**Oil-immersed distribution transformer, 1600 kVA**

**Who and why**
- Utilities and factories that feed a low-voltage hall from a 15 kV ring. Their fenced substations get one visit a year.

**Volume and cost**
- 200 a year; works cost at most €24,000.

**Electrical duty**
- 15 kV to 420 V, 50 Hz, Dyn11, impedance 6%, continuous full load.
- Five voltage settings in 2.5% steps, changed from outside with the supply off, and lockable.
- Losses 2200 W idle and 14,000 W under load, with IEC 60076-1 tolerances (15% on each, 10% on the sum).
- HV side withstands 38 kV AC and 95 kV impulse; LV side 3 kV AC.
- Survives 37 kA on the LV side for 2 s.

**Surroundings**
- Outdoors, -25 to 40 °C, no fans or pumps.
- Oil rise at most 60 K, winding rise at most 65 K.
- No routine oil care beyond sampling.
- Terminals may be bare: the site has a fence.

**Size and mass**
- At most 2100 long, 1350 wide and 1800 mm high, terminals included.
- At most 4200 kg with oil; craned into place full.

**Must fit**
- Plinth: M12 bolts on 900 x 820 mm.
- HV: three standard 24 kV/250 A bushings in a row, 205 mm apart, M12 terminals.
- LV: four standard 1 kV/3150 A bushings, order N-U-V-W, 240 mm apart, for busbars 120 mm wide with four 14 mm holes on 60 x 40.
- Station alarms: contacts for gas, oil loss, pressure and temperature, 250 V, 2 A.

**Our works**
- A medium-sized transformer maker: machining, sheet and plate work, roll forming, welding, woodworking, core cutting, winding, drying and painting. Regular suppliers for forgings, castings, mouldings, ceramics, extrusions, springs, rubber, plating and electrical fittings.

---

**Sixteen kilowatts without a fan**

The two losses add up to 16.2 kW, and all of it has to leave through the tank's skin. Natural air takes about 300 W/m² at the permitted oil rise, so I need 54 m². A plain box round the core has about 4 m².

Hollow fins give the area. At 900 high and a pitch of 50, a long side holds 22. If only the long sides had fins, they would have to be 54 / (44 x 2 x 0.9) = 0.68 m deep, and the tank 1880 wide against a limit of 1350. So the ends carry fins too. An end only 520 wide takes ten, which leaves 64 fins and 38 m² at a depth of 330. I let the end walls run out to 1167 wide with 23 fins each, and feed the overhanging ones through a wedge-shaped header at each corner. That makes 90 fins: 90 x 2 x 0.33 x 0.9 = 53.5 m², or 303 W/m².

**Where the oil goes when it swells**

The tank holds 550 litres. From -25 °C to a mean of 88 °C at full load on a hot day, it swells by 550 x 0.00075 x 113 = 47 litres. A conservator drum must stand above the oil in the HV bushings, at 1549. Under the 1800 limit that leaves a drum 250 across and nearly 1 m long, over live terminals, with a breather to look after. I seal the tank full instead and let the fins flex.

I estimate that the tank gives 85 litres a bar. Sealed at atmospheric pressure at 45 °C, it then falls to -0.34 bar at -25 °C and rises to 0.21 bar at full load in 40 °C. A bought relief valve opens at 0.35 bar.

That pressure sizes the fins. A face 330 deep in 1.52 sheet would bend at pL²/2t² = 0.035 x 330² / (2 x 1.52²) = 825 MPa. A 6.35 square bar, seam-welded between the faces 160 from the root, cuts the free span to 165 and the stress to 206 MPa. With the oil's head added, and part of the load carried as tension in the bulging faces, I estimate 230 MPa when the relief valve opens. S235 yields at 235 and would leave only 2%, with hot oil behind it, so the fins are folded from S355, for a static margin of 355 / 230 = 1.5, though the sheet costs more. Their faces are plain, as the corrugator has no tool for stiffening grooves.

**Core and coils**

I choose 15 LV turns: 242.5 / 15 = 16.2 V a turn. The core is stacked from 0.27 grain-oriented sheet in seven widths, 431 cm² net, which gives 16.2 / (4.44 x 50 x 0.0431) = 1.69 T. A round core of that area would be about 250 across and push the limbs from 400 to about 450 apart. That adds some 65 kg of core steel and 150 to the tank. It would fit, but the cost aim decides for an oblong limb, 200 x 255, with oval coils.

The LV winding is copper foil, 520 x 1.4, at 3.0 A/mm². Strip would need many parallel conductors with transpositions. The HV winding is 6 x 2.24 strip at 2.65 A/mm². It has 928 turns at the middle tap and 882 to 974 over the range, in steps of 23. The gap between the windings is 13 mm: two oil ducts with a 3 mm paper barrier between them.

In a fault the foil carries 51 A/mm². Two seconds heat it by 2.3e-8 x (51e6)² x 2 / 3.45e6 = 35 K. The mechanical shock is the harder part, so jack screws under each coil press it between slotted pressboard rings, and wooden cleats hold the LV bars in closed windows.

**Hung from the lid**

The core could stand on the floor with a separate cover over it, but then every bushing lead has to be joined inside a closed tank. I hang the active part, about 2.3 t, from the cover on four M20 rods: 5.6 kN each, or 23 MPa. All joints are made in the open, and after unbolting everything lifts out together.

Two hard seats would fight each other. The feet therefore stay 4 clear of the floor, and four rubber mounts, squeezed by 6.5, take up the error. Tapered pins in the floor guide the feet on the way down. The crane lifts the unit full by two lugs, 18.3 kN each at rest.

The crane's jerk may add half, which makes 27.5 kN upright, and slings 30° from upright then pull with 27.5 / cos 30° = 31.7 kN. The instruction card asks for sling legs at least 1040 long, which keeps them within that angle. The 26 of plate over a lug's eye bears 0.15 x 31,700 x 38 / (15.88 x 26² / 6) + 0.46 x 31,700 / (15.88 x 26) = 136 MPa. S235 would leave a margin of 1.7, where I want at least 2 for lifting gear, so the lugs are S355, with 2.6. Fillets with a throat of 4 along both sides of a lug's foot bear 68 MPa, half of what yields them in shear. The cover's bolts carry the tank, the oil and what the oil bears of the core: about 1.7 t, or 12.5 kN an end with the jerk. The rubber mounts stay squeezed and push the floor down as well: with a modulus of about 4 MPa, by 4 x 6.5 / 52 x 100 x 60 = 3000 N each, or 6 kN an end. Nine bolts share these 18.5 kN, and leverage over the gasket's stops multiplies them by 4.2, so each takes 8.6 kN, or 149 MPa; class 8.8 yields at 640.

The cover closes on a nitrile frame 6 thick. Steel stops 4.8 high set its squeeze at 20%, under 52 M10 bolts.

**2200 A through a steel plate**

A steel ring round a single LV stem would heat up. A cover all in stainless avoids that with some 45 kg of it. One stainless insert round all four stems takes about 5 kg, so cost decides for the insert, welded into a mild steel cover.

**Five taps, one hole**

Links under a hatch would mean opening the sealed oil. A separate switch for each phase would mean three shaft seals. One shaft with two O-rings turns a pinion instead. It drives a phenolic rack, which slides three silvered bridges over 18 contacts, 20.9 a step. The handle lifts 7, turns 30° a step and drops a pin into its hole; a padlock goes through both rims.

**How it is made**

At 200 a year, plates are laser-cut and the cover and skids folded, without press tools. The 18,000 fins a year are folded from coil on a corrugator, and their ends welded shut. The 800 LV flags justify a sand-casting pattern, which asks for 1.5° of draft and stock on the boss's foot; foot, thread, slit, holes and bolt seats are machined. Porcelain is turned before firing, and the HV sealing faces are ground after it. Thin pressboard is die-cut, so that no edge is charred. Relay, valves, terminal box, cable lugs and fasteners are bought.

**Order of assembly**

1. Weld the stays into the fins, then the tank; leak-test, paint and fit the drain valve.
2. Stack the lower yoke and limbs, clamp them, and lower on the coils.
3. Lay in the top yoke, clamp, and fit bars and cleats.
4. Fit bushings and tap switch to the cover, join it to the active part in a stand, and dry.
5. Press the coils again, lower everything into the tank and bolt down.
6. Fit relay, relief valve, filling valve and terminal box, fill in a vacuum chamber, seal at 45 °C and test.

**Against the brief**

- Size: met, 1894 x 1191 x 1627 within 2100 x 1350 x 1800.
- Mass: met, about 3700 kg with oil, of 4200. Lifting it full: to be proof-tested.
- Ratio and taps: met, 928 / 15 = 61.9 for 15,000 / 242.5, steps of 23 / 928 = 2.5%; set from outside and padlocked. The coils are wired for Dyn11, to be confirmed by test.
- Plinth, bushings, busbars, alarm contacts: met; holes of 13 on 900 x 820; HV 205 apart, M12; LV N-U-V-W, 240 apart, four holes of 14 on 60 x 40; relay contacts for all four alarms, 250 V, 2 A.
- Oil care: met; sealed, sampled at the drain with the oil at a mean of 30 °C or more, where its head of about 0.1 bar still outweighs the tank's suction of 0.07. Below a mean of about 25 °C, air could be drawn in. The top oil can be 100 - 88 = 12 K warmer than the mean, so a thermometer in the cover's pocket, read with the supply off, must show at least 42 °C.
- Outdoors from -25 to 40 °C: to be tested; I expect -0.34 to 0.21 bar in the tank.
- Impedance: to be tested; I estimate 6%.
- Losses: to be tested. I estimate 1700 W idle and 14,700 W loaded. The second is 5% over its figure but within tolerance, 16,100, as is the sum, 17,820. With only 9% in hand, the stray losses must be worked out before release.
- Temperature rise: to be tested. I expect the oil at about 60 K, as 16.4 kW is 307 W/m², and the windings at about 65 K, with nothing in hand. Both must be calculated first, and the fins or oil ducts enlarged if either is over.
- Voltage tests: to be tested. The tightest HV air paths are 147 at the arcing horns and 153 between caps, short of the 160 in IEC 60071-2 for 95 kV. Should they spark over, the horns must be cut back and the caps hooded.
- Fault: heating met on paper, 105 + 35 = 140 °C against 250 in IEC 60076-5; mechanical strength to be tested, once the forces on the oval coils are worked out.
- Cost: not costed; a priced parts list has to show the €24,000. The oblong core, the stainless insert and plates cut without press tools serve it.

Weak spots:

- The 230 MPa in the fins is an estimate, and leaves out fatigue at the stays' seams. That must be worked out, and a pressure test and a cycling test must confirm both before release; failing that, each fin needs a second stay. The folding of S355 has to be tried on the corrugator as well.
- Full vacuum in open air would wreck the fins; hence the chamber.
- The tank may be opened to the air only with the oil at 45 °C, or its pressure must be reset afterwards. The buyer must be asked whether the yearly visit can keep to this and to the 42 °C for sampling.
- The tap gland can turn about 1° in its flatted hole, so it is set with the rack at the middle tap before its nut is tightened.

design.py (build123d, millimetres) builds the pieces and their assembly, and ends with product, the parts list, where each made piece names the folder of its shop programs. Its other words: bodies: what moves as one, the first standing still; joins: how the copies of a body hold; joints: a tree, each at 0 in the pose drawn; after: joints that move first; holds_by: the pair that keeps a setting, or hand, or load; stops: copies that meet at the end of a range; couples: gears, screws, belts and cables; springs: their two ends; cables: drawn only; order: each copy with the way it comes from, and how far; show: about six seconds of the product at work; yearly: how many are made in a year; spec: the ratings, loads, sizes and flows of such a product; tools: tool points with their payload; fills: oil, gas, sand, potting or vacuum in a vessel, not drawn. Part 1 of 5:

FILE: design.py
"""Sealed oil-immersed distribution transformer: 1600 kVA, 15 kV / 420 V, Dyn11, ONAN."""
import math

from build123d import *


# ---------------------------------------------------------------- rating
PHASE_VA, HZ = 1600000 / 3, 50
HV_VOLTS, LV_VOLTS = 15000, 420
LV_PHASE_VOLTS = LV_VOLTS / math.sqrt(3)

# ---------------------------------------------------------------- standard parts
HEX_AF = {4: 7, 6: 10, 8: 13, 10: 16, 12: 18, 16: 24, 20: 30, 30: 46, 48: 75}
HEAD_H = {6: 4, 8: 5.3, 10: 6.4, 12: 7.5}
NUT_H = {4: 3.2, 6: 5.2, 8: 6.8, 10: 8.4, 12: 10.8, 16: 14.8, 20: 18, 48: 38}
LOCK_NUT_H = {6: 7, 8: 9.2, 10: 11.4, 16: 19.6}  # ISO 7040: what hums with the core is locked
THIN_NUT_H = {6: 3, 12: 6, 30: 15, 48: 24}
WASHER = {8: (8.4, 16, 1.6), 10: (10.5, 20, 2), 12: (13, 24, 2.5), 16: (17, 30, 3), 20: (21, 37, 3)}  # bore, outside, thickness
WASHER_T = {size: row[2] for size, row in WASHER.items()}
CONE_WASHER = {6: (6.4, 14, 1.5), 8: (8.4, 18, 2), 10: (10.5, 23, 2.5), 12: (13, 29, 3)}  # DIN 6796, pressed flat
CONE_T = {size: row[2] for size, row in CONE_WASHER.items()}
WAVE_WASHER, SEAL_WASHER = (6.4, 12, 0.5), (4.3, 9, 0.8)  # DIN 137 M6, pressed flat; nylon M4
DISC_SPRING = (49, 100, 3.5)  # for M48, pressed flat through 2.8 by 17 kN
WIDE_WASHER = (6.4, 18, 1.6)  # ISO 7093 M6
CABLE_GLAND_H = 25
CLEAR = {4: 4.5, 6: 6.6, 8: 9, 10: 11, 12: 13.5, 16: 17.5}
G_HALF, G_ONE = 21, 33.3  # pipe threads G1/2 and G1
PITCH = {4: 0.7, 6: 1, 8: 1.25, 10: 1.5, 12: 1.75, 16: 2, 20: 2.5, 24: 1.5, 30: 1.5, 48: 3, G_HALF: 1.814, G_ONE: 2.309}
TAP_DRILL = {4: 3.3, 6: 5, 8: 6.8, 10: 8.5, 12: 10.2, 16: 14, 20: 17.5, 24: 22.5, 48: 45}
UNDERCUT_W, UNDERCUT_DEPTH = 4, 1.15  # DIN 76 relief of a thread of pitch 1.5
DRILL_POINT, EDGE = 118, 0.5
RUBBER_T, RUBBER_SET = 4, 3.2  # flat gaskets, free and squeezed
THIN_RUBBER_T, THIN_RUBBER_SET = 2, 1.6

# ---------------------------------------------------------------- tank
TANK_L, TANK_W = 1230, 520
SKID_X, SKID_L, SKID_W, SKID_H = 450, 930, 180, 57
SKID_HOLE, SKID_HOLE_Y = 13, 410
PLATE_T, PLATE_BEND = 6.35, 8  # skids and cover
FLOOR_T, FLOOR_LAND = 6.35, 6
FLOOR, FLOOR_Z = (TANK_L + 2 * FLOOR_LAND, TANK_W + 2 * FLOOR_LAND), SKID_H + FLOOR_T
TUB_T = 6.35
BELT_Z, BELT_H = 167, 38.1  # a ring of bars round the tub takes the fin walls' thrust
LONG_BELT, END_BELT = (TANK_L - 2 * TUB_T, 31.75, BELT_H), (19.05, TANK_W, BELT_H)
FIN_Z, FIN_H, FIN_DEPTH, FIN_PITCH = 240, 900, 330, 50
FIN_TOP, TUB_H = FIN_Z + FIN_H, FIN_Z - FLOOR_Z
FIN_SHEET, FIN_GAP, FIN_NOSE = 1.52, 6.35, 3
FIN_W = FIN_GAP + 2 * FIN_SHEET
STAY_Y, STAY_L = 160, 800
LONG_FINS, LONG_EDGE, LONG_RIM = 22, 45, 18
END_FINS, END_EDGE, END_RIM = 23, 28.575, 10  # the edge has the width of the flat bar that doubles it
LONG_HALF = (LONG_FINS - 1) * FIN_PITCH / 2 + FIN_W / 2 + LONG_EDGE
END_HALF = (END_FINS - 1) * FIN_PITCH / 2 + FIN_W / 2 + END_EDGE
ROD_D, FIN_BAR_IN = 7.938, 2  # round bar of stiffeners and horns
END_BAR_L = 1120
HEADER_T, HEADER_CAP_T, HEADER_REACH = 4.76, 6.35, 323
HEADER_STRIP = (END_EDGE, FIN_H, HEADER_T)  # doubles the end wall from its last fin to the header's seam
HEADER_MOUTH = TANK_L / 2 - LONG_HALF
HEADER_CAP_SLANT = [(-HEADER_MOUTH, 0), (-HEADER_T, -HEADER_REACH)]
HEADER_ANGLE = math.degrees(math.atan2(HEADER_MOUTH - HEADER_T, HEADER_REACH))
HEADER_L = round(HEADER_REACH / math.cos(math.radians(HEADER_ANGLE)))
FRAME_W, FRAME_H, FRAME_T = 63.5, 69.85, 6.35
FRAME_TOP = FIN_TOP + FRAME_H
MOUTH_L, MOUTH_W = TANK_L - 2 * FRAME_T, TANK_W - 2 * FRAME_T
BOLT_X, BOLT_Y, BOLT_HOLE = 648, 292, 12
BOLT_XS = [BOLT_X * i / 9 for i in range(-9, 10)]
BOLT_YS = [BOLT_Y * i / 4 for i in range(-3, 4)]
GASKET_T, GASKET_IN, GASKET_OUT = 6, 20, 51  # from the mouth: narrow and astride the bolts, so that the flange stays flat
STOP_T, STOP_OUT = 4.8, 56  # square bar that limits the gasket's squeeze
LONG_STOP_L, END_STOP_L = 1320, 610
DRAIN_X, TUB_FITTING_Z, EARTH_X = 250, 115, 560  # on the rear of the tub
EARTH_BOSS_D, EARTH_BOSS_H, EARTH_BOSS_SINK = 31.75, 25, 0.3
LOCATOR_D, LOCATOR_H, LOCATOR_TIP = 19.05, 100, (6, 35)  # the pins enter the feet before the cover's ribs reach the frame
LOCATOR_HOLE, LOCATOR_SINK = 25, 37  # 3 of float each way; the countersink leads the pin in and clears its weld
HOLDER, RATING_PLATE = (280, 190, 4.76), (230, 160, 0.91)  # on the rear fins
RATING_Z, RATING_HOLES, RATING_EDGE = 1000, (200, 140), 0.3
CARD, REPORT, SHEET_T = (210, 297), (310, 232), 0.5
CARD_X, REPORT_X, SHEET_TOP = -100, 186, FIN_TOP - 1

# ---------------------------------------------------------------- cover and its fittings
COVER_L, COVER_W = 1366, 656
SKIRT_H = 27
SKIRT_FOLD = PLATE_BEND + PLATE_T
CORNER_HOLLOW = (20, -10)  # of a corner piece: diameter, and its end below the cover's top
COVER_UNDER = FRAME_TOP + STOP_T
COVER_Z = COVER_UNDER + PLATE_T
LUG_X, LUG_FOOT, LUG_HEAD, LUG_H, LUG_T = 520, 122, 78, 98, 15.88
LUG_EYE, LUG_EYE_Z = 50, 47
LUG_LOAD = 27500  # N upright: half the filled transformer, and half as much again for the crane's jerk
RELAY_AT, RELAY_HOLE, RELAY_PCD = (548, 190), 50, 88
RELAY_D, RELAY_FLANGE_T, RELAY_NECK, RELAY_CASE, RELAY_GLASS = 104, 10, 65, 167, 239
RELAY_GLAND_Z, RELAY_PLUG_X, RELAY_DRAIN_Z = 100, 29, 44
RELAY_COLUMN = ((RELAY_NECK, 14, -54), (150, 19, -59), (228, 17, -57))  # height, radius, offset
RELAY_GLASS_ROOF, RELAY_FLOAT_H = 10, 56
RELAY_STUD_L, RELAY_GASKET_BORE = 25, 64
RELIEF_AT, RELIEF_HOLE, SOCKET_D, SOCKET_H = (535, 86), 30, 44, 18  # its cap leaves 50 behind the lug for a shackle
RELIEF_CAP_D, RELIEF_CAP_Z, RELIEF_CAP_H = 54, 12, 36
RELIEF_THREAD, RELIEF_BORE, RELIEF_SEAT, RELIEF_LIFT = 14, 24, 40, 6
RELIEF_STEM, RELIEF_GUIDE_Z = 6, 20
POCKET_AT, POCKET_D, POCKET_UP, POCKET_DOWN = (576, 44), 25.4, 68, 110
POCKET_THREAD, POCKET_CAP_D, POCKET_CAP_Z, POCKET_CAP_H = 24, 36, 44, 32
POCKET_SHOULDER, POCKET_BORE, POCKET_FLOOR = 37, 15, -96
POCKET_CAP_DEPTH, POCKET_CAP_CONE = POCKET_UP - POCKET_CAP_Z, 14
POCKET_CAP_RELIEF = 24.3  # DIN 76
FILL_AT, FILL_Z, FILL_BORE = (-580, 130), 51, 15
# ball valves: thread, thread depth, length, across flats, body, ball, bore, lever
FILL_VALVE = (G_HALF, 12, 56, 25, 31, 24, 14, 62)
DRAIN_VALVE = (G_ONE, 17, 82, 39, 48, 40, 24, 110)
DRAIN_OUT, DRAIN_BORE = 75, 25
BOND_AT, BOND_Z = (-604, -70), FIN_TOP + 30  # earth braid from cover to frame
BOND_FLANGE_D, BOND_FLANGE_T, BOND_STUD_L, BOND_REACH = 18, 3, 16, 32
BRACKET_X, BRACKET, BOX_Y = 602, (146, 98, 3.04), -168
BOX, BOX_WALL, BOX_LID, BOX_Z = (140, 90, 73), 3, 12, 56
BOX_FIXING, BOX_LID_SCREWS = (104, 62), (126, 76)
BOX_GLAND, BOX_VENT, BOX_KNOCK_OUT = (24, 32), (-28, 42), (9, 35)  # above the box's middle, and from its floor
RAIL_L, RAIL_H, RAIL_T, RAIL_SCREWS, RAIL_Z = 100, 7.5, 1, 80, 11
WAYS, WAY_W = 9, 6  # rail terminals

# ---------------------------------------------------------------- HV bushings: 24/250, tank hole 74, four M10 on 123
HV_XS, HV_Y = (-205, 0, 205), -160
HV_HOLE, HV_PCD, HV_STUD_L = 74, 123, 55
HV_TAIL_D, HV_TAIL = 70, 60
HV_FLANGE_D, HV_FLANGE_TOP = 111, 19
HV_CORE_D, HV_SHED_D, HV_NECK_D, HV_TOP = 76, 150, 46, 328
HV_SHEDS = [82 + 62 * i for i in range(4)]  # drip edges
HV_BORE, HV_HEAD_BORE, HV_SHOULDER = 30, 14, 295
HV_STEM_TOP, HV_STEM_END = 406, -100
HV_STEM_D, HV_STEM_THREADS, HV_RUN_OUT = 12.7, (-62, 346), 5  # plain between its two M12 ends, where the seal sits
STEM_COLLAR_D, STEM_COLLAR_H, STEM_COLLAR_BORE, CUSHION_T = 25.4, 22, 12.8, 2
STEM_KEY, STEM_KEY_H, STEM_KEYWAY, STEM_KEYWAY_H = 19, 16, 20, 16  # flats of the collar, and of its pocket in the porcelain
STEM_COLLAR_Z = HV_SHOULDER - CUSHION_T - STEM_COLLAR_H
STEM_SLEEVE = (13, 27, 337)  # bore, outside, length
HV_CAP_D, HV_CAP_H, HV_CAP_SKIRT, HV_CAP_BORE, HV_SEAL_D = 52, 16, 5, 13, 40
HV_CAP_GROOVE, HV_CAP_GROOVE_Z = (16.7, 3), (HV_CAP_SKIRT + HV_CAP_H) / 2  # diameter and width, for the O-ring on the stem
HV_CAP_Z = HV_TOP + RUBBER_SET - HV_CAP_SKIRT
HV_CAP_TOP = HV_CAP_Z + HV_CAP_H
HV_TERMINAL_Z = 377
HV_LUG_Z, LUG_PALM_T, LUG_AXIS, LUG_REACH, LUG_SPREAD = -80, 2.5, 4.5, 40, 50
RING_D, RING_BORE, RING_Z, RING_T = 160, 113, 28, 7.94
PAD_IN, PAD_OUT, PAD_W, PAD_H, PAD_HEEL = 48, 80, 22, 17, 5  # pressure pieces
PAD_FALL, PAD_HOLE = 3, 12  # the back falls away outside the stud, so that the piece can rock
HORN_OUT, HORN_BEND, HORN_EYE_D, HORN_EYE_T, HORN_NOSE = 105, 12, 28, 7.94, (15, 14)
LOWER_HORN_TIP, UPPER_HORN_TIP = 141, 288
LOWER_HORN = (HORN_OUT - HV_PCD / 2, round(LOWER_HORN_TIP - RING_Z - RING_T - HORN_EYE_T / 2))  # reach, rise
UPPER_HORN = (HORN_OUT, round(HV_CAP_TOP + HORN_EYE_T / 2 - UPPER_HORN_TIP))

# ---------------------------------------------------------------- LV bushings: 1/3150, tank hole 90, stem M48 x 3
LV_XS, LV_Y = (-360, -120, 120, 360), 150  # N, U, V, W
LV_HOLE, LV_STEM, LV_BORE = 90, 48, 50
LV_PLATE, LV_PLATE_CORNER, WELD_GAP = (864, 146), 30, 0.2  # stainless, flush under the paint
LV_SEAT_D, LV_WAIST_D, LV_SHED_D, LV_HEAD_D, LV_SHED_Z, LV_TOP = 125, 104, 122, 88, 38, 56
LV_NECK_D, LV_NECK, LV_LOWER_H, LV_LOWER_RECESS = 86, 28, 40, 26
LV_OIL_WAY = 6  # half-round groove across the lower porcelain's foot
LV_WASHER_T, LV_COLLAR_D, LV_NUT_Z = 8, 76, 90
LV_WASHER_BORE, LV_SHANK_D = 48.5, 48.45  # the washers slide on the stem's shank, and so take its potential
LV_SEAL, LV_SEAL_CONE = (47, 6), 8.4  # O-ring, and the depth of the 45 degree seat that squeezes it by 18%
LV_LOWER_Z = -PLATE_T - THIN_RUBBER_SET - LV_LOWER_H
CLOSING_H, CLOSING_FLATS_H = 26, 22
LINK_Z = LV_LOWER_Z - THIN_RUBBER_SET - CLOSING_H
LV_WASHER_Z = LV_TOP + THIN_RUBBER_SET
LV_COLLAR_Z = LV_WASHER_Z + LV_WASHER_T
LV_STEM_TOP, LV_STEM_END = 214, -147
LV_STEM_THREADS, LV_SHANK = (-42, 80), (-37, 75)  # the ring seal sits on the plain shank
FLAG_W, FLAG_T, FLAG_Z, FLAG_H = 120, 15, 148, 204
FLAG_HOLE, FLAG_HOLES, FLAG_EDGE = 14, (60, 40), 20  # bar end 120
FLAG_BOSS_D, FLAG_BOSS_H, FLAG_WINDOW = 66, 70, (56, 10)
FLAG_PALM_Z, FLAG_WEB_FOOT = FLAG_H - FLAG_W, 76
FLAG_EARS, FLAG_EAR_REACH, FLAG_SLIT = 48, 56, 4
FLAG_DRAFT, FLAG_FILLET, FLAG_STOCK = 1.5, 3, 2
FLAG_BOLT_Y, FLAG_BOLT_ZS, FLAG_SEAT_D, FLAG_SEAT_X = -42, (18, 52), 24, 22.5

# ---------------------------------------------------------------- core and clamps
CORE_Y, LIMB_PITCH, WINDOW_H = -10, 400, 600
LIMB_XS = (-LIMB_PITCH, 0, LIMB_PITCH)
PACKETS = ((200, 108), (190, 148), (180, 171), (165, 196), (150, 215), (130, 234), (100, 255))  # width of strip, depth of stack
LAMINATION, STEP_LAP = 0.27, (-6, -3, 0, 3, 6)  # from sheet to sheet the mitres move on by these steps
STACKING = 0.96  # the share of steel in a clamped stack's depth
LIMB_W, STACK = PACKETS[0][0], PACKETS[-1][1]
FOOT, FOOT_PAD_W, FOOT_PAD_UNDER, FOOT_PAD_HOLE = (101.6, 404, 12.7), 100, 5, 13
FOOT_PAD_STEPS = [(depth + 2, FOOT_PAD_UNDER + (LIMB_W - width) / 2) for width, depth in PACKETS[:4]]
FOOT_Z = FLOOR_Z + 4  # in the tank the feet stay clear of the floor, so that the cover alone has a hard seat
FOOT_TOP = FOOT_Z + FOOT[2]
MOUNT, MOUNT_X = (100, 60, 52), 506  # rubber blocks under the lower clamps, squeezed by 6.5 +- 2
LOWER_YOKE_Z = FOOT_TOP + FOOT_PAD_UNDER + LIMB_W / 2
YOKE_SPAN = WINDOW_H + LIMB_W
UPPER_YOKE_Z = LOWER_YOKE_Z + YOKE_SPAN
CORE_Z = LOWER_YOKE_Z + YOKE_SPAN / 2
BOARD_T, LINER_L = 3, 1130  # pressboard
CLAMP_L, CLAMP_H, CLAMP_W, CLAMP_T = 1200, 152.4, 69.85, 7.938
CLAMP_BACK = STACK / 2 + BOARD_T
CLAMP_GAUGE = 45  # line of the holes in the flanges
ROD_Y = CLAMP_BACK + CLAMP_GAUGE
CLAMP_TOP = UPPER_YOKE_Z + CLAMP_H / 2
FOOT_PAD_H = LOWER_YOKE_Z - CLAMP_H / 2 - FOOT_TOP
CLAMP_BAR = (CLAMP_L, 57.15, 12.7)  # backs the flange that faces the coils
RIB_XS, LOWER_RIB_XS = ((-outer, -228, -75, 75, 228, outer) for outer in (500, 475))  # beside the hangers, and the jack screws
RIB, RIB_CLIP, RIB_HOLES = (57, 123.7, 7.94), 10, 60
CROSS_STUD_X, CROSS_STUD_Z, CROSS_STUD_L = 540, 36, 335
BAND_XS, BAND_W, BAND_T = (-172, 172), 20, 3
TIE_XS, TIE_L = (-584, -LIMB_PITCH / 2, LIMB_PITCH / 2, 584), 745
ROD_SLEEVE = (16.2, 22, 638)  # bore, outside, length: the sleeves end short of the upper clamps, and only insulate
CLAMP_GAP = YOKE_SPAN - CLAMP_H
FLANGE_BOLT_DX, FLANGE_HOLE = 30, 12  # bolts of feet and cleats beside each limb, with play for the stack's depth
HANGER_D, HANGER_X, HANGER_L, HANGER_IN, HANGER_TAP = 20, 470, 170, 30, 34
HANGER_HOLE = 25  # the cover is set over the feet within this play before the nuts are tightened
BEAM = (44.45, 470, 50.8)
COVER_RIB, COVER_RIB_YS = (2 * HANGER_X - BEAM[0], 50, 12.7), (-109, 64)
GAS_WAY, GAS_WAY_XS, COVER_RIB_CLIP = (80, 8), (-190, 0, 190), 8
END_RIB, END_RIB_X, END_RIB_MITRE = (7.94, BEAM[1], 69.85), 595, 20  # 10 clear of the frame
LUG_WEB_L = END_RIB_X - HANGER_X - (END_RIB[0] + BEAM[0]) / 2

# ---------------------------------------------------------------- coils
COIL_STRAIGHT, LEAD_BULGE = 40, 20  # oval coils, longer at the rear where the lead bars lie
TUBE_R, LV_R, HV_R = (104, 106), (106, 137), (150.2, 188)  # the tube clears the limb's corners by 3
STICK_W, STICK_PITCH, MAT_T, MAT_PAPER, DUCT = 5, 25, 5, 0.25, 5.1  # duct mats: sticks on a paper backing
BARRIER_R = (LV_R[1] + DUCT, HV_R[0] - DUCT)
LV_DUCT_R, HV_DUCT_R, DUCT_START, DUCT_CORNER = 119, 164, 20, 2.2
LV_DUCT_SHUT, LV_RING_TIE = 116, 10  # across the lead bars, and across the end ring's slot at each side
WEDGE, SIDE_WEDGE = (40, 14.5), (60, TUBE_R[0] - LIMB_W / 2)  # between a limb's four flats and its core tube
COIL_H, END_RING_T, END_RING_GAP = 540, 10, 92
COIL_Z = CORE_Z - COIL_H / 2
COIL_TOP, WINDING_H = COIL_Z + COIL_H, COIL_H - 2 * END_RING_T
MAT_H = WINDING_H - 6
BARRIER_H = COIL_H - 4  # short of the pressure rings, so that the windings take all their force
PRESS_RING_T, PRESS_RING_R = 15, TUBE_R[1] + 1
OIL_SLOTS, OIL_SLOT_CORNER = ((118, 125), (137.5, 150), (162.5, 169.5)), 3.3  # over the LV duct, the main gap and the HV duct
SPOKES, SPOKE_W = 6, 14  # across the slots in each half turn
BLOCK_W, BLOCK_X, BLOCK_BEVEL = 90, 115, 30  # the blocks reach the outer HV layers at front and rear
JACK_D, JACK_L, JACK_X, JACK_GAUGE = 12, 45, 105, 38  # four screws under each coil, 8 kN each at 20 N m
JACK_BLOCK_H, SHOE_D, SHOE_T, SHOE_POCKET = 25, 50.8, 9, (13, 3)
COIL_ROOM = (CLAMP_GAP - COIL_H) / 2
BLOCK_H = COIL_ROOM - PRESS_RING_T
SHOE_Z = BLOCK_H - JACK_BLOCK_H - SHOE_T  # above the lower clamp; the screws lower it so far, or raise it by 10
PHASE_BARRIER, YOKE_SHIELD = (300, WINDOW_H - 2 * (BAND_T + BOARD_T)), (196, STACK)
LV_TURNS, LV_FOIL = 15, (WINDING_H, 1.4)  # 16.2 V a turn, 1.69 T
HV_TURNS, HV_STRIP = (882, 905, 928, 951, 974), (6, 2.24)

# ---------------------------------------------------------------- bars and leads
BAR_W, BAR_T, BAR_BEND, LINK_HOLE = 80, 9.53, 12, 49
START_Y = CORE_Y + COIL_STRAIGHT + LV_R[0]
FINISH_Y = 170
START_RISE_Y, FINISH_RISE_Y = 198, 223.5
START_OVER, FINISH_OVER = 31, 12  # above the coil
LAP_Z, STAR_Z, LAP_HOLES = 1017, 929, 40  # bar end 80
NUT_BAR = (25.4, 62, 15.88)
LINK_Y, STAR_Y = START_RISE_Y + BAR_T, FINISH_RISE_Y - BAR_T
FLEX_FOILS, FLEX_FOIL = 40, 0.25
FLEX_T, FLEX_Y = FLEX_FOILS * FLEX_FOIL, LINK_Y + BAR_T
FLEX_BOW, FLEX_BEND, FLEX_LAND, FLEX_SLOPE = 88, 15, 6, 40  # the slack bow behind the stem
NEUTRAL_SKEW = 48  # the neutral's lap lies beside phase U's bars
NEUTRAL_X = LV_XS[0] + NEUTRAL_SKEW
LINK_BARRIER = (104, 91, 6)  # fills the gap between link U and the neutral
NEUTRAL_CLEAT_T, NEUTRAL_BOLT_XS = 15, (-298, -256)
NEUTRAL_CLEAT_FOOT, NEUTRAL_CLEAT_HEAD = (-3, 80, 25), (54, 37, 80)  # left, right, half depth; half width, front, back
LINK_WASHER = (LINK_HOLE, DISC_SPRING[1], 6.35)
BAR_CLEAT_T, BAR_WINDOW, LINK_TAIL = 20, (12, 83, 3), 20
BAR_CLEAT_HEEL, BAR_CLEAT_YS, BAR_CLEAT_ZS = (18, 50), (67, 115), (-113, 89)  # corners, from the middle of a rib's back
BAR_CLEAT_RELIEF = 28  # height of the bevel that clears a pressure block
BAR_CLEAT_SIDES = {RIB_XS[1]: -1, RIB_XS[3]: -1, RIB_XS[4]: 1}  # the side of its rib on which each lies
BAR_CLEAT_XS = [x + side * (RIB[2] + BAR_CLEAT_T) / 2 for x, side in BAR_CLEAT_SIDES.items()]
LEAD_D, LEAD_HOLE, LEAD_PITCH, LEAD_Y, LEAD_R = 10, 11, 15, -235, 178.5  # stranded 16 mm2 under 2.5 of crepe paper
LEAD_SWEEP = 50  # the rise in which a lead swings out round the clamp
TAP_LEAD_Y, TAP_LEAD_Z = -185, CLAMP_TOP + 32  # midway between the clamp and the HV stems
LOW_RUN, HIGH_RUN = (-230, 1148), (-230, 1184)  # y and z of the delta's cross leads
BRACE_FOOT, BRACE_W, BRACE_T, BRACE_CORNER = (78, 100), 30, 15, 6
BRACE_X = RIB_XS[3] + (RIB[2] + BRACE_T) / 2
LINE_DX = 58  # the line leads stand off from the six tap leads between them
LEAD_DXS = [-LINE_DX, *[LEAD_PITCH * (i - 2.5) for i in range(6)], LINE_DX]
CLEAT, CLEAT_BACK, CLEAT_NECK = (146, 80, 15), 18, (88, 48)  # the neck passes the hanger's nut
STRAP_X, STRAP_W, STRAP_T, STRAP_BEND, STRAP_IN = 298, 25, 0.61, 1, 55
STRAP_Y, STRAP_TIP = PACKETS[-2][1] / 2, PACKETS[-1][0] / 2 - STRAP_IN  # from the top yoke's axis

# ---------------------------------------------------------------- tap switch
TAP_AT, TAP_STEP, TAP_LIFT = (250, 10), 30, 7
MODULE, TEETH, BACKLASH, PRESSURE_ANGLE = 2, 40, 0.3, 20
PINION_R = MODULE * TEETH / 2
CONTACT_PITCH = PINION_R * math.radians(TAP_STEP)
TAP_SWING = 2 * TAP_STEP + 1  # from either stop the countersink leads the index pin into the end tap
TAP_TRAVEL = PINION_R * math.radians(TAP_SWING)
RACK, RACK_GAPS = (650, 36, 28), 19
RACK_Y = TAP_AT[1] - PINION_R + MODULE - RACK[1] / 2
POLE_XS, PILLAR_X, POST_X, POST_YS = (-290, 0, 290), 180, 180, (-85, 15)
SWITCH_BOARD, SWITCH_BOARD_Y, SWITCH_Z = (740, 130, 15), -35, 1148
SWITCH_SHIELD = (760, 130)
SWITCH_UNDER = SWITCH_Z - SWITCH_BOARD[2]
POST_D, POST_TAP = 19.05, 20
CONTACT_D, CONTACT_H, CONTACT_THREAD, CONTACT_SHANK, CONTACT_PLAIN = 14, 6, 6, 30, 11
TAP_LUG, TAP_LUG_Z = (6.4, 12, 30), SWITCH_UNDER - WAVE_WASHER[2] - THIN_NUT_H[6]  # lug M6: hole, palm, reach
RACK_Z = SWITCH_Z + 9
BRIDGE, BRIDGE_POCKET, BRIDGE_SPRING = (32, 12, 10), 8, (10, 1.3, 17)  # spring: outside, wire, fitted
BRIDGE_CORNER, BRIDGE_RAMP = 4, 1
BRIDGE_SPRING_XS = [x + side * 10 for x in POLE_XS for side in (-1, 1)]  # one over each contact
PILLAR_D, PILLAR_NECK, RACK_PLAY = 22, 12, 0.4
RACK_SLOT = (2 * TAP_TRAVEL + PILLAR_NECK, PILLAR_NECK + RACK_PLAY)
RACK_POCKET = (BRIDGE[0] + RACK_PLAY, BRIDGE[1] + RACK_PLAY, BRIDGE_CORNER)
BRIDGE_TOP = SWITCH_Z + CONTACT_H + BRIDGE[2]
SPRING_SEAT_D, SPRING_SEAT_DEPTH = BRIDGE_SPRING[0] + 0.5, BRIDGE_TOP + BRIDGE_SPRING[2] - RACK_Z
SHAFT_D, SHAFT_PLAY, SHAFT_COLLAR, SHAFT_TAP = 16, 0.06, 24, 15
KEY_W, KEY_L, KEY_SEAT, KEYWAY = 5, 25, 5, (5.05, 10.3)  # DIN 6885 A; the floors of seat and keyway from the axis
PINION_HUB, PINION_FACE, PINION_PIN_D, PINION_PIN_L, PINION_PIN_Z = (32, 12), 16, 5, 30, 6
PINION_Z = SWITCH_Z + 1.5  # clear of the board, however the gland's gasket settles
PINION_TOP = PINION_Z + PINION_HUB[1] + PINION_FACE
GLAND_THREAD, GLAND_SPIGOT, GLAND_D, GLAND_FLATS_TOP = 30, 26, 50, 22
GLAND_KEY, GLAND_KEY_TOP = 25, 2  # flats on the spigot, and in the cover's hole, take the handle's torque
GLAND_PLAY, GLAND_KEY_PLAY = 0.3, 0.25  # a side in that hole before it is painted, at the thread and at the flats
LEAD_IN_L, LEAD_IN_ANGLE, LEAD_IN_BLEND = 3, 18, 3  # ISO 3601-2, at the mouths of the gland's bore
INDEX_D, INDEX_T, INDEX_Z, INDEX_R, INDEX_HOLE = 75, 5, 64, 30, 6.5
INDEX_TICK, INDEX_SINK, PADLOCK_HOLE, PADLOCK_TAB = 3.175, 8.5, 8, (23, 5)  # the tab's step from the axis, and its thickness
O_RING, O_RING_GROOVE, O_RING_ZS = (12, 2.5), 3.15, (12, 30)
HANDLE_D, HANDLE_H, HANDLE_REACH, HANDLE_W = 74, 27, 112, 16
HANDLE_RISE, HANDLE_ROOT_R = (44, 96), 9
HANDLE_HUB_D, HANDLE_HUB_H, HANDLE_FLOOR, HANDLE_WELL = 44, 57, 40, 25
HANDLE_WAIST_D, HANDLE_WAIST_H = 32, 22  # the fingers lift it here, on the axis
KEY_Z = INDEX_Z + (HANDLE_FLOOR + TAP_LIFT) / 2
HANDLE_SPRING, SPRING_CAP = (22, 1.8), (34, 4.76)
HANDLE_SPRING_FREE, BRIDGE_SPRING_FREE = 33, 25
SHAFT_TOP = INDEX_Z + HANDLE_HUB_H + TAP_LIFT
SHAFT_END, SHAFT_SEAT = SWITCH_UNDER - COVER_Z, PINION_TOP - COVER_Z
SHAFT_PIN_Z = PINION_Z + PINION_PIN_Z - COVER_Z
INDEX_PIN_D, INDEX_PIN_L, INDEX_PIN_OUT, INDEX_PIN_NOSE = 6, 18, 5, (4.8, 1.2)
HANDLE_DISC_H = INDEX_PIN_L - INDEX_PIN_OUT

ON_BASE = (Align.CENTER, Align.CENTER, Align.MIN)


# ================================================================ shared shapes
def polar(radius, angle):
    return radius * math.cos(math.radians(angle)), radius * math.sin(math.radians(angle))


def corners(length, width):
    return [(sx * length / 2, sy * width / 2) for sx in (-1, 1) for sy in (-1, 1)]


def outline(points):
    with BuildSketch() as sketch:
        with BuildLine():
            Polyline(*points, close=True)
        make_face()
    return sketch.sketch


def bent_section(points, thickness, radius):
    """Section of bent sheet along its middle line."""
    with BuildSketch() as sketch:
        with BuildLine():
            FilletPolyline(*points, radius=radius + thickness / 2)
        trace(line_width=thickness)
    return sketch.sketch


def turned(points):
    """A round piece from its (radius, z) outline."""
    profile = Plane.XZ * outline(points)
    with BuildPart() as piece:
        revolve(profile, Axis.Z)
    return piece.part


def point_length(diameter):
    return diameter / 2 / math.tan(math.radians(DRILL_POINT / 2))


def blind_thread(size, depth, mouth, way):
    """Outline of a blind tapped hole along z, from its chamfered mouth to the drill's point."""
    core, drilled = TAP_DRILL[size], depth + 3 * PITCH[size]
    steps = [(size / 2 + EDGE, 0), (size / 2, EDGE), (size / 2, depth), (core / 2, depth), (core / 2, drilled), (0, drilled + point_length(core))]
    return [(radius, mouth + way * down) for radius, down in steps]


def ring(bore, outside, height):
    with BuildPart() as piece:
        with BuildSketch():
            Circle(outside / 2)
            Circle(bore / 2, mode=Mode.SUBTRACT)
        extrude(amount=height)
    return piece.part


def rod(diameter, length):
    with BuildPart() as piece:
        Cylinder(diameter / 2, length, align=ON_BASE)
    return piece.part


def plate(length, width, thickness, holes=(), corner=0):
    """A flat piece on z = 0, with holes as (x, y, diameter)."""
    with BuildPart() as piece:
        with BuildSketch() as blank:
            Rectangle(length, width)
            if corner:
                fillet(blank.vertices(), corner)
            for x, y, diameter in holes:
                with Locations((x, y)):
                    Circle(diameter / 2, mode=Mode.SUBTRACT)
        extrude(amount=thickness)
    return piece.part


# ================================================================ standard parts
def hexagon(across, height):
    reach, bevel = across * 0.58, across * 0.05
    envelope = turned([(0, 0), (across / 2 - 0.1, 0), (reach, bevel), (reach, height - bevel), (across / 2 - 0.1, height), (0, height)])
    with BuildPart() as piece:
        with BuildSketch():
            RegularPolygon(across / 2, 6, major_radius=False)
        extrude(amount=height)
        add(envelope, mode=Mode.INTERSECT)
    return piece.part


def make_bolt(size, length):
    head = hexagon(HEX_AF[size], HEAD_H[size])
    with BuildPart() as bolt:
        add(head)
        with Locations((0, 0, -length)):
            Cylinder(size / 2, length, align=ON_BASE)
    return bolt.part


def make_nut(size, heights=NUT_H):
    body = hexagon(HEX_AF[size], heights[size])
    with BuildPart() as nut:
        add(body)
        Hole(size / 2)
    return nut.part


def make_lock_nut(size):
    across, low, high = HEX_AF[size], NUT_H[size], LOCK_NUT_H[size]
    body, insert = make_nut(size), turned([(size / 2, low), (0.47 * across, low), (0.4 * across, high), (size / 2, high)])
    with BuildPart() as nut:
        add([body, insert])
    return nut.part


def make_pan_screw(length):
    """ISO 7045 M4."""
    return turned([(0, -length), (2, -length), (2, 0), (4, 0), (4, 1.4), (2.5, 3.1), (0, 3.1)])


def make_threaded_rod(size, length):
    return turned([(0, 0), (0, -length), (size / 2, -length), (size / 2, 0)])


def make_bond_stud():
    """M8 earthing stud; its bare flange is the lug's contact face."""
    return turned([(0, 0), (BOND_FLANGE_D / 2, 0), (BOND_FLANGE_D / 2, BOND_FLANGE_T), (4, BOND_FLANGE_T), (4, BOND_STUD_L), (0, BOND_STUD_L)])


def make_o_ring(bore, cord):
    with BuildPart() as seal:
        Torus((bore + cord) / 2, cord / 2)
    return seal.part


def make_key():
    """Parallel key; it lies along z, with its underside on x = 0."""
    with BuildPart() as key:
        with BuildSketch(Plane.YZ):
            SlotOverall(KEY_L, KEY_W, rotation=90)
        extrude(amount=KEY_W)
    return key.part


def make_index_pin():
    tip, taper = INDEX_PIN_NOSE
    return turned([(0, 0), (tip / 2, 0), (INDEX_PIN_D / 2, taper), (INDEX_PIN_D / 2, INDEX_PIN_L), (0, INDEX_PIN_L)])


def make_cable_gland():
    """M16 x 1.5."""
    return turned([(4, -8), (8, -8), (8, 0), (10.6, 0), (10.6, 19), (7.6, CABLE_GLAND_H), (4, CABLE_GLAND_H)])


def make_cable_lug(hole, palm, reach):
    """Palm on z = 0, barrel along +x."""
    with BuildPart() as lug:
        with BuildSketch():
            Circle(palm / 2)
            Rectangle(reach - 14, 9, align=(Align.MIN, Align.CENTER))
            Circle(hole / 2, mode=Mode.SUBTRACT)
        extrude(amount=LUG_PALM_T)
        with BuildSketch(Plane.YZ.offset(reach)):
            with Locations((0, LUG_AXIS)):
                Circle(4.25)
        extrude(amount=-20)
        with Locations(Plane.YZ.offset(reach) * Pos(0, LUG_AXIS)):
            Hole(2.75, 13)
    return lug.part


# ================================================================ tank
def make_skid():
    half, top = (SKID_W - PLATE_T) / 2, SKID_H - PLATE_T / 2
    section = Plane.XZ * bent_section([(-half, 0), (-half, top), (half, top), (half, 0)], PLATE_T, PLATE_BEND)
    with BuildPart() as skid:
        extrude(section, SKID_L / 2, both=True)
        chamfer(skid.faces().filter_by(Axis.Y).edges(), EDGE)
        with Locations((0, -SKID_HOLE_Y, SKID_H), (0, SKID_HOLE_Y, SKID_H)):
            Hole(SKID_HOLE / 2)
    return skid.part


def make_floor():
    """Its holes place the locating pins, which stand on the skids and are welded oil tight."""
    blank = plate(*FLOOR, FLOOR_T, [(*at, LOCATOR_D + 2 * WELD_GAP) for at in FLOOR_PINS], corner=FLOOR_LAND)
    with BuildPart() as floor:
        add(blank)
        chamfer([edge for face in floor.faces().filter_by(Axis.Z) for edge in face.outer_wire().edges()], EDGE)
    return floor.part


def tub_side(holes=()):
    """Its ends are the tub's corners, and have their edges broken; its long edges lie in seams."""
    blank = plate(TANK_L, TUB_H, TUB_T, holes)
    with BuildPart() as side:
        add(blank)
        chamfer(side.edges().filter_by(Axis.Y), EDGE)
    return side.part


def make_tub_front():
    return tub_side()


def make_tub_rear():
    return tub_side([(DRAIN_X, TUB_FITTING_Z - (FIN_Z + FLOOR_Z) / 2, DRAIN_BORE)])


def make_tub_end():
    return plate(TANK_W - 2 * TUB_T, TUB_H, TUB_T)


def make_long_belt():
    """Inside the tub, between its ends."""
    return plate(*LONG_BELT)


def make_end_belt():
    """Outside the tub, in line with the long belts' ends, since the yoke clamps fill its length."""
    return plate(*END_BELT)


def fin_body(width, depth, height):
    """The outside of a fin or its oil room."""
    with BuildPart() as body:
        Box(width, depth, height, align=(Align.CENTER, Align.MIN, Align.CENTER))
        fillet(body.edges().filter_by(Axis.Z).group_by(Axis.Y)[-1], FIN_NOSE - (FIN_W - width) / 2)
    return body.part


def corrugated_wall(count, edge, rim):
    """Inside face on y = 0, fins toward +y, centred in x and z."""
    fin = fin_body(FIN_W, FIN_DEPTH, FIN_H)
    room = fin_body(FIN_GAP, FIN_DEPTH - FIN_SHEET, FIN_H - 2 * FIN_SHEET)
    with BuildPart() as wall:
        Box((count - 1) * FIN_PITCH + FIN_W + 2 * edge, FIN_SHEET, FIN_H + 2 * rim, align=(Align.CENTER, Align.MIN, Align.CENTER))
        with GridLocations(FIN_PITCH, 0, count, 1):
            add(fin)
            add(room, mode=Mode.SUBTRACT)
    return wall.part


def make_long_wall():
    return corrugated_wall(LONG_FINS, LONG_EDGE, LONG_RIM)


def make_end_wall():
    return corrugated_wall(END_FINS, END_EDGE, END_RIM)


def make_fin_stay():
    """Seam-welded to both faces of a fin along its whole length; the oil passes round its ends."""
    return plate(FIN_GAP, FIN_GAP, STAY_L)


def make_header_plate():
    """Closes the wedge that leads oil to the end wall's overhanging fins; its outer face has its edges broken at top, tip and bottom."""
    with BuildPart() as header:
        Box(HEADER_L, FIN_H, HEADER_T, align=ON_BASE)
        chamfer(header.edges().group_by(Axis.Z)[0].sort_by(Axis.X)[:-1], EDGE)
    return header.part


def make_header_strip():
    """Welded to the last fin's root, and in one edge weld to the wall and the header plate."""
    return plate(*HEADER_STRIP)


def make_header_cap():
    """Its slanting side stays free, and is broken on both faces, so that it serves above and below."""
    blank = outline([(0, 0), *HEADER_CAP_SLANT, (0, -HEADER_REACH)])
    with BuildPart() as cap:
        extrude(blank, HEADER_CAP_T / 2, both=True)
        chamfer(cap.edges().group_by(SortBy.LENGTH)[-1], EDGE)
    return cap.part


def make_long_fin_bar():
    return rod(ROD_D, TANK_L)


def make_end_fin_bar():
    return rod(ROD_D, END_BAR_L)


def frame_angle(inside, holes, gauge):
    """Mitred angle along x with its heel on the axis: flange toward +y, leg downward."""
    section = Plane.YZ * outline([(0, 0), (0, -FRAME_H), (FRAME_T, -FRAME_H), (FRAME_T, -FRAME_T), (FRAME_W, -FRAME_T), (FRAME_W, 0)])
    mitres = outline([(-inside / 2, 0), (inside / 2, 0), (inside / 2 + FRAME_W, FRAME_W), (-inside / 2 - FRAME_W, FRAME_W)])
    with BuildPart() as angle:
        extrude(section, inside / 2 + FRAME_W, both=True)
        extrude(mitres, FRAME_H, both=True, mode=Mode.INTERSECT)
        with Locations(*[(x, gauge) for x in holes]):
            Hole(BOLT_HOLE / 2)
    return angle.part


def make_long_frame_angle():
    return frame_angle(MOUTH_L, BOLT_XS, BOLT_Y - MOUTH_W / 2)


def make_end_frame_angle():
    return frame_angle(MOUTH_W, [-BOLT_Y, *BOLT_YS, BOLT_Y], BOLT_X - MOUTH_L / 2)


def make_long_gasket_stop():
    return plate(LONG_STOP_L, STOP_T, STOP_T)


def make_end_gasket_stop():
    return plate(STOP_T, END_STOP_L, STOP_T)


def make_cover_gasket():
    with BuildPart() as gasket:
        with BuildSketch():
            RectangleRounded(MOUTH_L + 2 * GASKET_OUT, MOUTH_W + 2 * GASKET_OUT, 8)
            RectangleRounded(MOUTH_L + 2 * GASKET_IN, MOUTH_W + 2 * GASKET_IN, 4, mode=Mode.SUBTRACT)
            with Locations(*COVER_BOLTS):
                Circle(BOLT_HOLE / 2, mode=Mode.SUBTRACT)
        extrude(amount=GASKET_T)
    return gasket.part


def make_earth_boss():
    radius = EARTH_BOSS_D / 2
    return turned([(6, 0), (radius, 0), (radius, EARTH_BOSS_H - 1), (radius - 1, EARTH_BOSS_H),
                   (6 + EARTH_BOSS_SINK, EARTH_BOSS_H), (6, EARTH_BOSS_H - EARTH_BOSS_SINK)])


def make_locating_pin():
    tip, cone = LOCATOR_TIP
    return turned([(0, 0), (LOCATOR_D / 2, 0), (LOCATOR_D / 2, LOCATOR_H - cone), (tip / 2, LOCATOR_H), (0, LOCATOR_H)])


def make_plate_holder():
    return plate(*HOLDER, [(*at, 4) for at in corners(*RATING_HOLES)], corner=6)


def make_rating_plate():
    blank = plate(*RATING_PLATE, [(*at, CLEAR[4]) for at in corners(*RATING_HOLES)], corner=4)
    with BuildPart() as rating:
        add(blank)
        chamfer(rating.faces().sort_by(Axis.Z)[-1].outer_wire().edges(), RATING_EDGE)
    return rating.part


# ================================================================ cover
def cover_windows():
    """The flatted hole of the tap gland, and the window of the LV plate."""
    with BuildSketch() as window:
        with Locations(TAP_AT):
            Circle(GLAND_THREAD / 2 + GLAND_PLAY)
            Rectangle(GLAND_D, GLAND_KEY + 2 * GLAND_KEY_PLAY, mode=Mode.INTERSECT)
        with Locations((0, LV_Y)):
            RectangleRounded(*(side + 2 * WELD_GAP for side in LV_PLATE), LV_PLATE_CORNER + WELD_GAP)
    return window.sketch


def make_lv_plate():
    """Non-magnetic, so that no steel ring closes round a single LV stem; its whole rim is butt-welded into the cover and dressed flush."""
    return plate(*LV_PLATE, PLATE_T, [(x, 0, LV_HOLE) for x in LV_XS], corner=LV_PLATE_CORNER)

def make_cover():
    windows = cover_windows()
    skirts = [bent_section([(-half, -SKIRT_H), (-half, -PLATE_T / 2), (half, -PLATE_T / 2), (half, -SKIRT_H)], PLATE_T, PLATE_BEND)
              for half in ((COVER_W - PLATE_T) / 2, (COVER_L - PLATE_T) / 2)]
    with BuildPart() as cover:
        extrude(Plane.YZ * skirts[0], COVER_L / 2 - SKIRT_FOLD, both=True)
        extrude(Plane.XZ * skirts[1], COVER_W / 2 - SKIRT_FOLD, both=True)
        with BuildSketch():
            for diameter, places in COVER_HOLES:
                with Locations(*places):
                    Circle(diameter / 2)
            add(windows)
        extrude(amount=-PLATE_T, mode=Mode.SUBTRACT)
    return cover.part


def corner_thimble():
    bore, end = CORNER_HOLLOW
    with BuildPart() as thimble:
        with BuildSketch(Plane.XZ):
            with BuildLine():
                Polyline((0, 0), (0, end + point_length(bore)), (bore / 2, end), (bore / 2, -SKIRT_H), (SKIRT_FOLD, -SKIRT_H), (SKIRT_FOLD, -SKIRT_FOLD))
                RadiusArc((0, 0), (SKIRT_FOLD, -SKIRT_FOLD), SKIRT_FOLD)
            make_face()
        revolve(axis=Axis.Z)
    return thimble.part


def make_cover_corner():
    """A quarter of a thimble, welded between two skirts and dressed flush; its hollow clears the frame's corner."""
    thimble = corner_thimble()
    with BuildPart() as corner:
        add(thimble)
        split(bisect_by=Plane.YZ)
        split(bisect_by=Plane.ZX)
    return corner.part


def make_lifting_lug():
    with BuildPart() as lug:
        with BuildSketch() as blank:
            Polygon((-LUG_FOOT / 2, 0), (LUG_FOOT / 2, 0), (LUG_HEAD / 2, LUG_H), (-LUG_HEAD / 2, LUG_H), align=None)
            fillet(blank.vertices().group_by(Axis.Y)[-1], 8)
            with Locations((0, LUG_EYE_Z)):
                Circle(LUG_EYE / 2, mode=Mode.SUBTRACT)
        extrude(amount=LUG_T)
    return lug.part


def make_hanger_beam():
    tapped = turned([(0, 0), *blind_thread(HANGER_D, HANGER_TAP, 0, 1)])
    with BuildPart() as beam:
        Box(*BEAM, align=ON_BASE)
        with Locations(*[(0, y) for y in ROD_YS]):
            add(tapped, mode=Mode.SUBTRACT)
    return beam.part


def cover_web(length, thickness, gas_ways=()):
    """Hangs from y = 0 between two cross bars; clipped corners and notches let gas pass to the relay."""
    with BuildPart() as web:
        with BuildSketch() as blank:
            Rectangle(length, COVER_RIB[1], align=(Align.CENTER, Align.MAX))
            chamfer(blank.vertices().group_by(Axis.Y)[-1], COVER_RIB_CLIP)
            for x in gas_ways:
                with Locations((x, 0)):
                    SlotOverall(GAS_WAY[0], 2 * GAS_WAY[1], mode=Mode.SUBTRACT)
        extrude(amount=thickness)
    return web.part


def make_cover_rib():
    """Holds the hanger beams apart against the slings, and the cover flat against the oil."""
    return cover_web(COVER_RIB[0], COVER_RIB[2], GAS_WAY_XS)


def make_lug_web():
    """Continues a lifting lug under the cover, from the hanger beam to the end rib."""
    return cover_web(LUG_WEB_L, LUG_T)


def make_end_rib():
    """Spreads a lug's pull along the end row of bolts; its mitred ends lead it into the frame."""
    thickness, length, height = END_RIB
    foot = length / 2 - height * math.tan(math.radians(END_RIB_MITRE))
    side = Plane.YZ * outline([(-foot, 0), (foot, 0), (length / 2, height), (-length / 2, height)])
    with BuildPart() as rib:
        extrude(side, thickness / 2, both=True)
    return rib.part


def make_box_bracket():
    return plate(*BRACKET, [(x, y + BOX_Z - BRACKET[1] / 2, CLEAR[4]) for x, y in corners(*BOX_FIXING)], corner=4)


def make_thermometer_pocket():
    body, crest, bore = POCKET_D / 2, POCKET_THREAD / 2, POCKET_BORE / 2
    neck, thread_end = crest - UNDERCUT_DEPTH, POCKET_SHOULDER + UNDERCUT_W
    return turned([(0, -POCKET_DOWN), (body - 2, -POCKET_DOWN), (body, 2 - POCKET_DOWN), (body, POCKET_SHOULDER), (neck, POCKET_SHOULDER),
                   (neck, thread_end), (crest, thread_end), (crest, POCKET_UP - UNDERCUT_DEPTH), (neck, POCKET_UP),
                   (bore, POCKET_UP), (bore, POCKET_FLOOR), (0, POCKET_FLOOR - point_length(POCKET_BORE))])


def make_pocket_cap():
    bore, relief, radius, thread_end = POCKET_THREAD / 2, POCKET_CAP_RELIEF / 2, POCKET_CAP_D / 2, POCKET_CAP_DEPTH - UNDERCUT_W
    return turned([(bore, EDGE), (bore + EDGE, 0), (radius - 3, 0), (radius, POCKET_CAP_CONE), (radius, POCKET_CAP_H - 2), (radius - 2, POCKET_CAP_H),
                   (0, POCKET_CAP_H), (0, POCKET_CAP_DEPTH), (relief, POCKET_CAP_DEPTH), (relief, thread_end), (bore, thread_end)])


def make_relay_gasket():
    with BuildPart() as gasket:
        with BuildSketch():
            Circle(RELAY_D / 2 + 3)
            Circle(RELAY_GASKET_BORE / 2, mode=Mode.SUBTRACT)
            with PolarLocations(RELAY_PCD / 2, 4, 45):
                Circle(CLEAR[8] / 2, mode=Mode.SUBTRACT)
        extrude(amount=RUBBER_T)
    return gasket.part


# ================================================================ bought fittings
def make_relay_case():
    """Gas, pressure and temperature relay: flange, neck, switch case and probe."""
    flange_top = RUBBER_SET + RELAY_FLANGE_T
    body = turned([(0, -90), (7, -90), (7, RELAY_NECK), (22, RELAY_NECK), (22, RUBBER_SET), (RELAY_D / 2 + 3, RUBBER_SET), (RELAY_D / 2 + 3, flange_top),
                   (30, flange_top), (30, RELAY_NECK - 12), (RELAY_D / 2, RELAY_NECK), (RELAY_D / 2, RELAY_CASE), (0, RELAY_CASE)])
    with BuildPart() as case:
        add(body)
        fillet(case.edges().filter_by(GeomType.CIRCLE).sort_by(Axis.Z)[-1], 5)
        with Locations((0, 0, flange_top)), PolarLocations(RELAY_PCD / 2, 4, 45):
            Hole(CLEAR[8] / 2, RELAY_FLANGE_T)
        with Locations(Plane.YZ.offset(RELAY_D / 2 + 1) * Pos(0, RELAY_GLAND_Z)):
            Cylinder(13, 8, align=(Align.CENTER, Align.CENTER, Align.MAX))
            Hole(16 / 2, 12)
        with Locations((0, 14, RELAY_CASE)):  # oil way to the sight glass
            Hole(5, RELAY_CASE - RELAY_NECK)
    return case.part


def make_relay_glass():
    height = RELAY_GLASS - RELAY_CASE
    with BuildPart() as glass:
        Cylinder(RELAY_D / 2 - 2, height, align=ON_BASE)
        fillet(glass.edges().sort_by(Axis.Z)[-1], 12)
        Cylinder(RELAY_D / 2 - 8, height - RELAY_GLASS_ROOF, align=ON_BASE, mode=Mode.SUBTRACT)
    return glass.part


def make_relay_float():
    with BuildPart() as body:
        Cylinder(RELAY_D / 2 - 9, RELAY_FLOAT_H, align=ON_BASE)
        fillet(body.edges().sort_by(Axis.Z)[-1], 6)
    return body.part


def make_relay_plug():
    return turned([(0, 0), (8, 0), (8, 5), (10, 5), (10, 14), (9, 15), (0, 15)])


def make_relay_column():
    """The relay's gas pipe, on the -x side of its case."""
    with BuildPart() as column:
        for z, radius, x in RELAY_COLUMN:
            with BuildSketch(Plane.XY.offset(z)):
                with Locations((x, 0)):
                    Circle(radius)
        loft()
        Cylinder(RELAY_D / 2, RELAY_GLASS, align=ON_BASE, mode=Mode.SUBTRACT)
    return column.part


def make_relay_cock():
    return turned([(0, 0), (6, 0), (6, 6), (9, 6), (9, 28), (5, 30), (5, 34), (7, 34), (7, 44), (4, 52), (0, 52)])


def make_relief_body():
    """Origin on the socket's face; a bar across the bore guides the cap's stem."""
    nut = hexagon(41, 10)
    with BuildPart() as body:
        add(nut)
        with Locations((0, 0, -RELIEF_THREAD)):
            Cylinder(G_ONE / 2, RELIEF_THREAD + RELIEF_SEAT, align=ON_BASE)
        Hole(RELIEF_BORE / 2)
        with Locations((0, 0, RELIEF_GUIDE_Z)):
            Box(RELIEF_BORE + 2, 3, 6, align=ON_BASE)
            Cylinder(RELIEF_STEM / 2 + 2, 6, align=ON_BASE)
        Hole(RELIEF_STEM / 2)
    return body.part


def make_relief_cap():
    """Poppet and hood, sprung onto the body's rim; the shoulder of its stem ends the lift."""
    stem, shoulder, top = RELIEF_STEM / 2 - 0.05, RELIEF_GUIDE_Z - RELIEF_LIFT, RELIEF_CAP_Z + RELIEF_CAP_H
    body = turned([(0, 0), (stem + 2, 0), (stem + 2, shoulder), (stem, shoulder), (stem, RELIEF_SEAT), (SOCKET_D / 2, RELIEF_SEAT),
                   (SOCKET_D / 2, RELIEF_CAP_Z), (RELIEF_CAP_D / 2, RELIEF_CAP_Z), (RELIEF_CAP_D / 2, top), (0, top)])
    with BuildPart() as cap:
        add(body)
        fillet(cap.edges().filter_by(GeomType.CIRCLE).sort_by(Axis.Z)[-1], 8)
    return cap.part


def make_valve_body(thread, depth, length, across, body_d, ball, bore, lever):
    """Flow along z, stem toward -y."""
    ends = hexagon(across, length)
    with BuildPart() as body:
        with Locations((0, 0, -length / 2)):
            add(ends)
        Cylinder(body_d / 2, length - 2 * depth)
        with BuildSketch(Plane.XZ):
            Circle(bore / 2)
        extrude(amount=body_d / 2 + 8)
        with Locations((0, 0, -length / 2), (0, 0, length / 2)):
            Hole(thread / 2, depth)
        Hole(bore / 2)
        Sphere(ball / 2, mode=Mode.SUBTRACT)
        with BuildSketch(Plane.XZ):
            Circle(4)
        extrude(amount=body_d, mode=Mode.SUBTRACT)
    return body.part
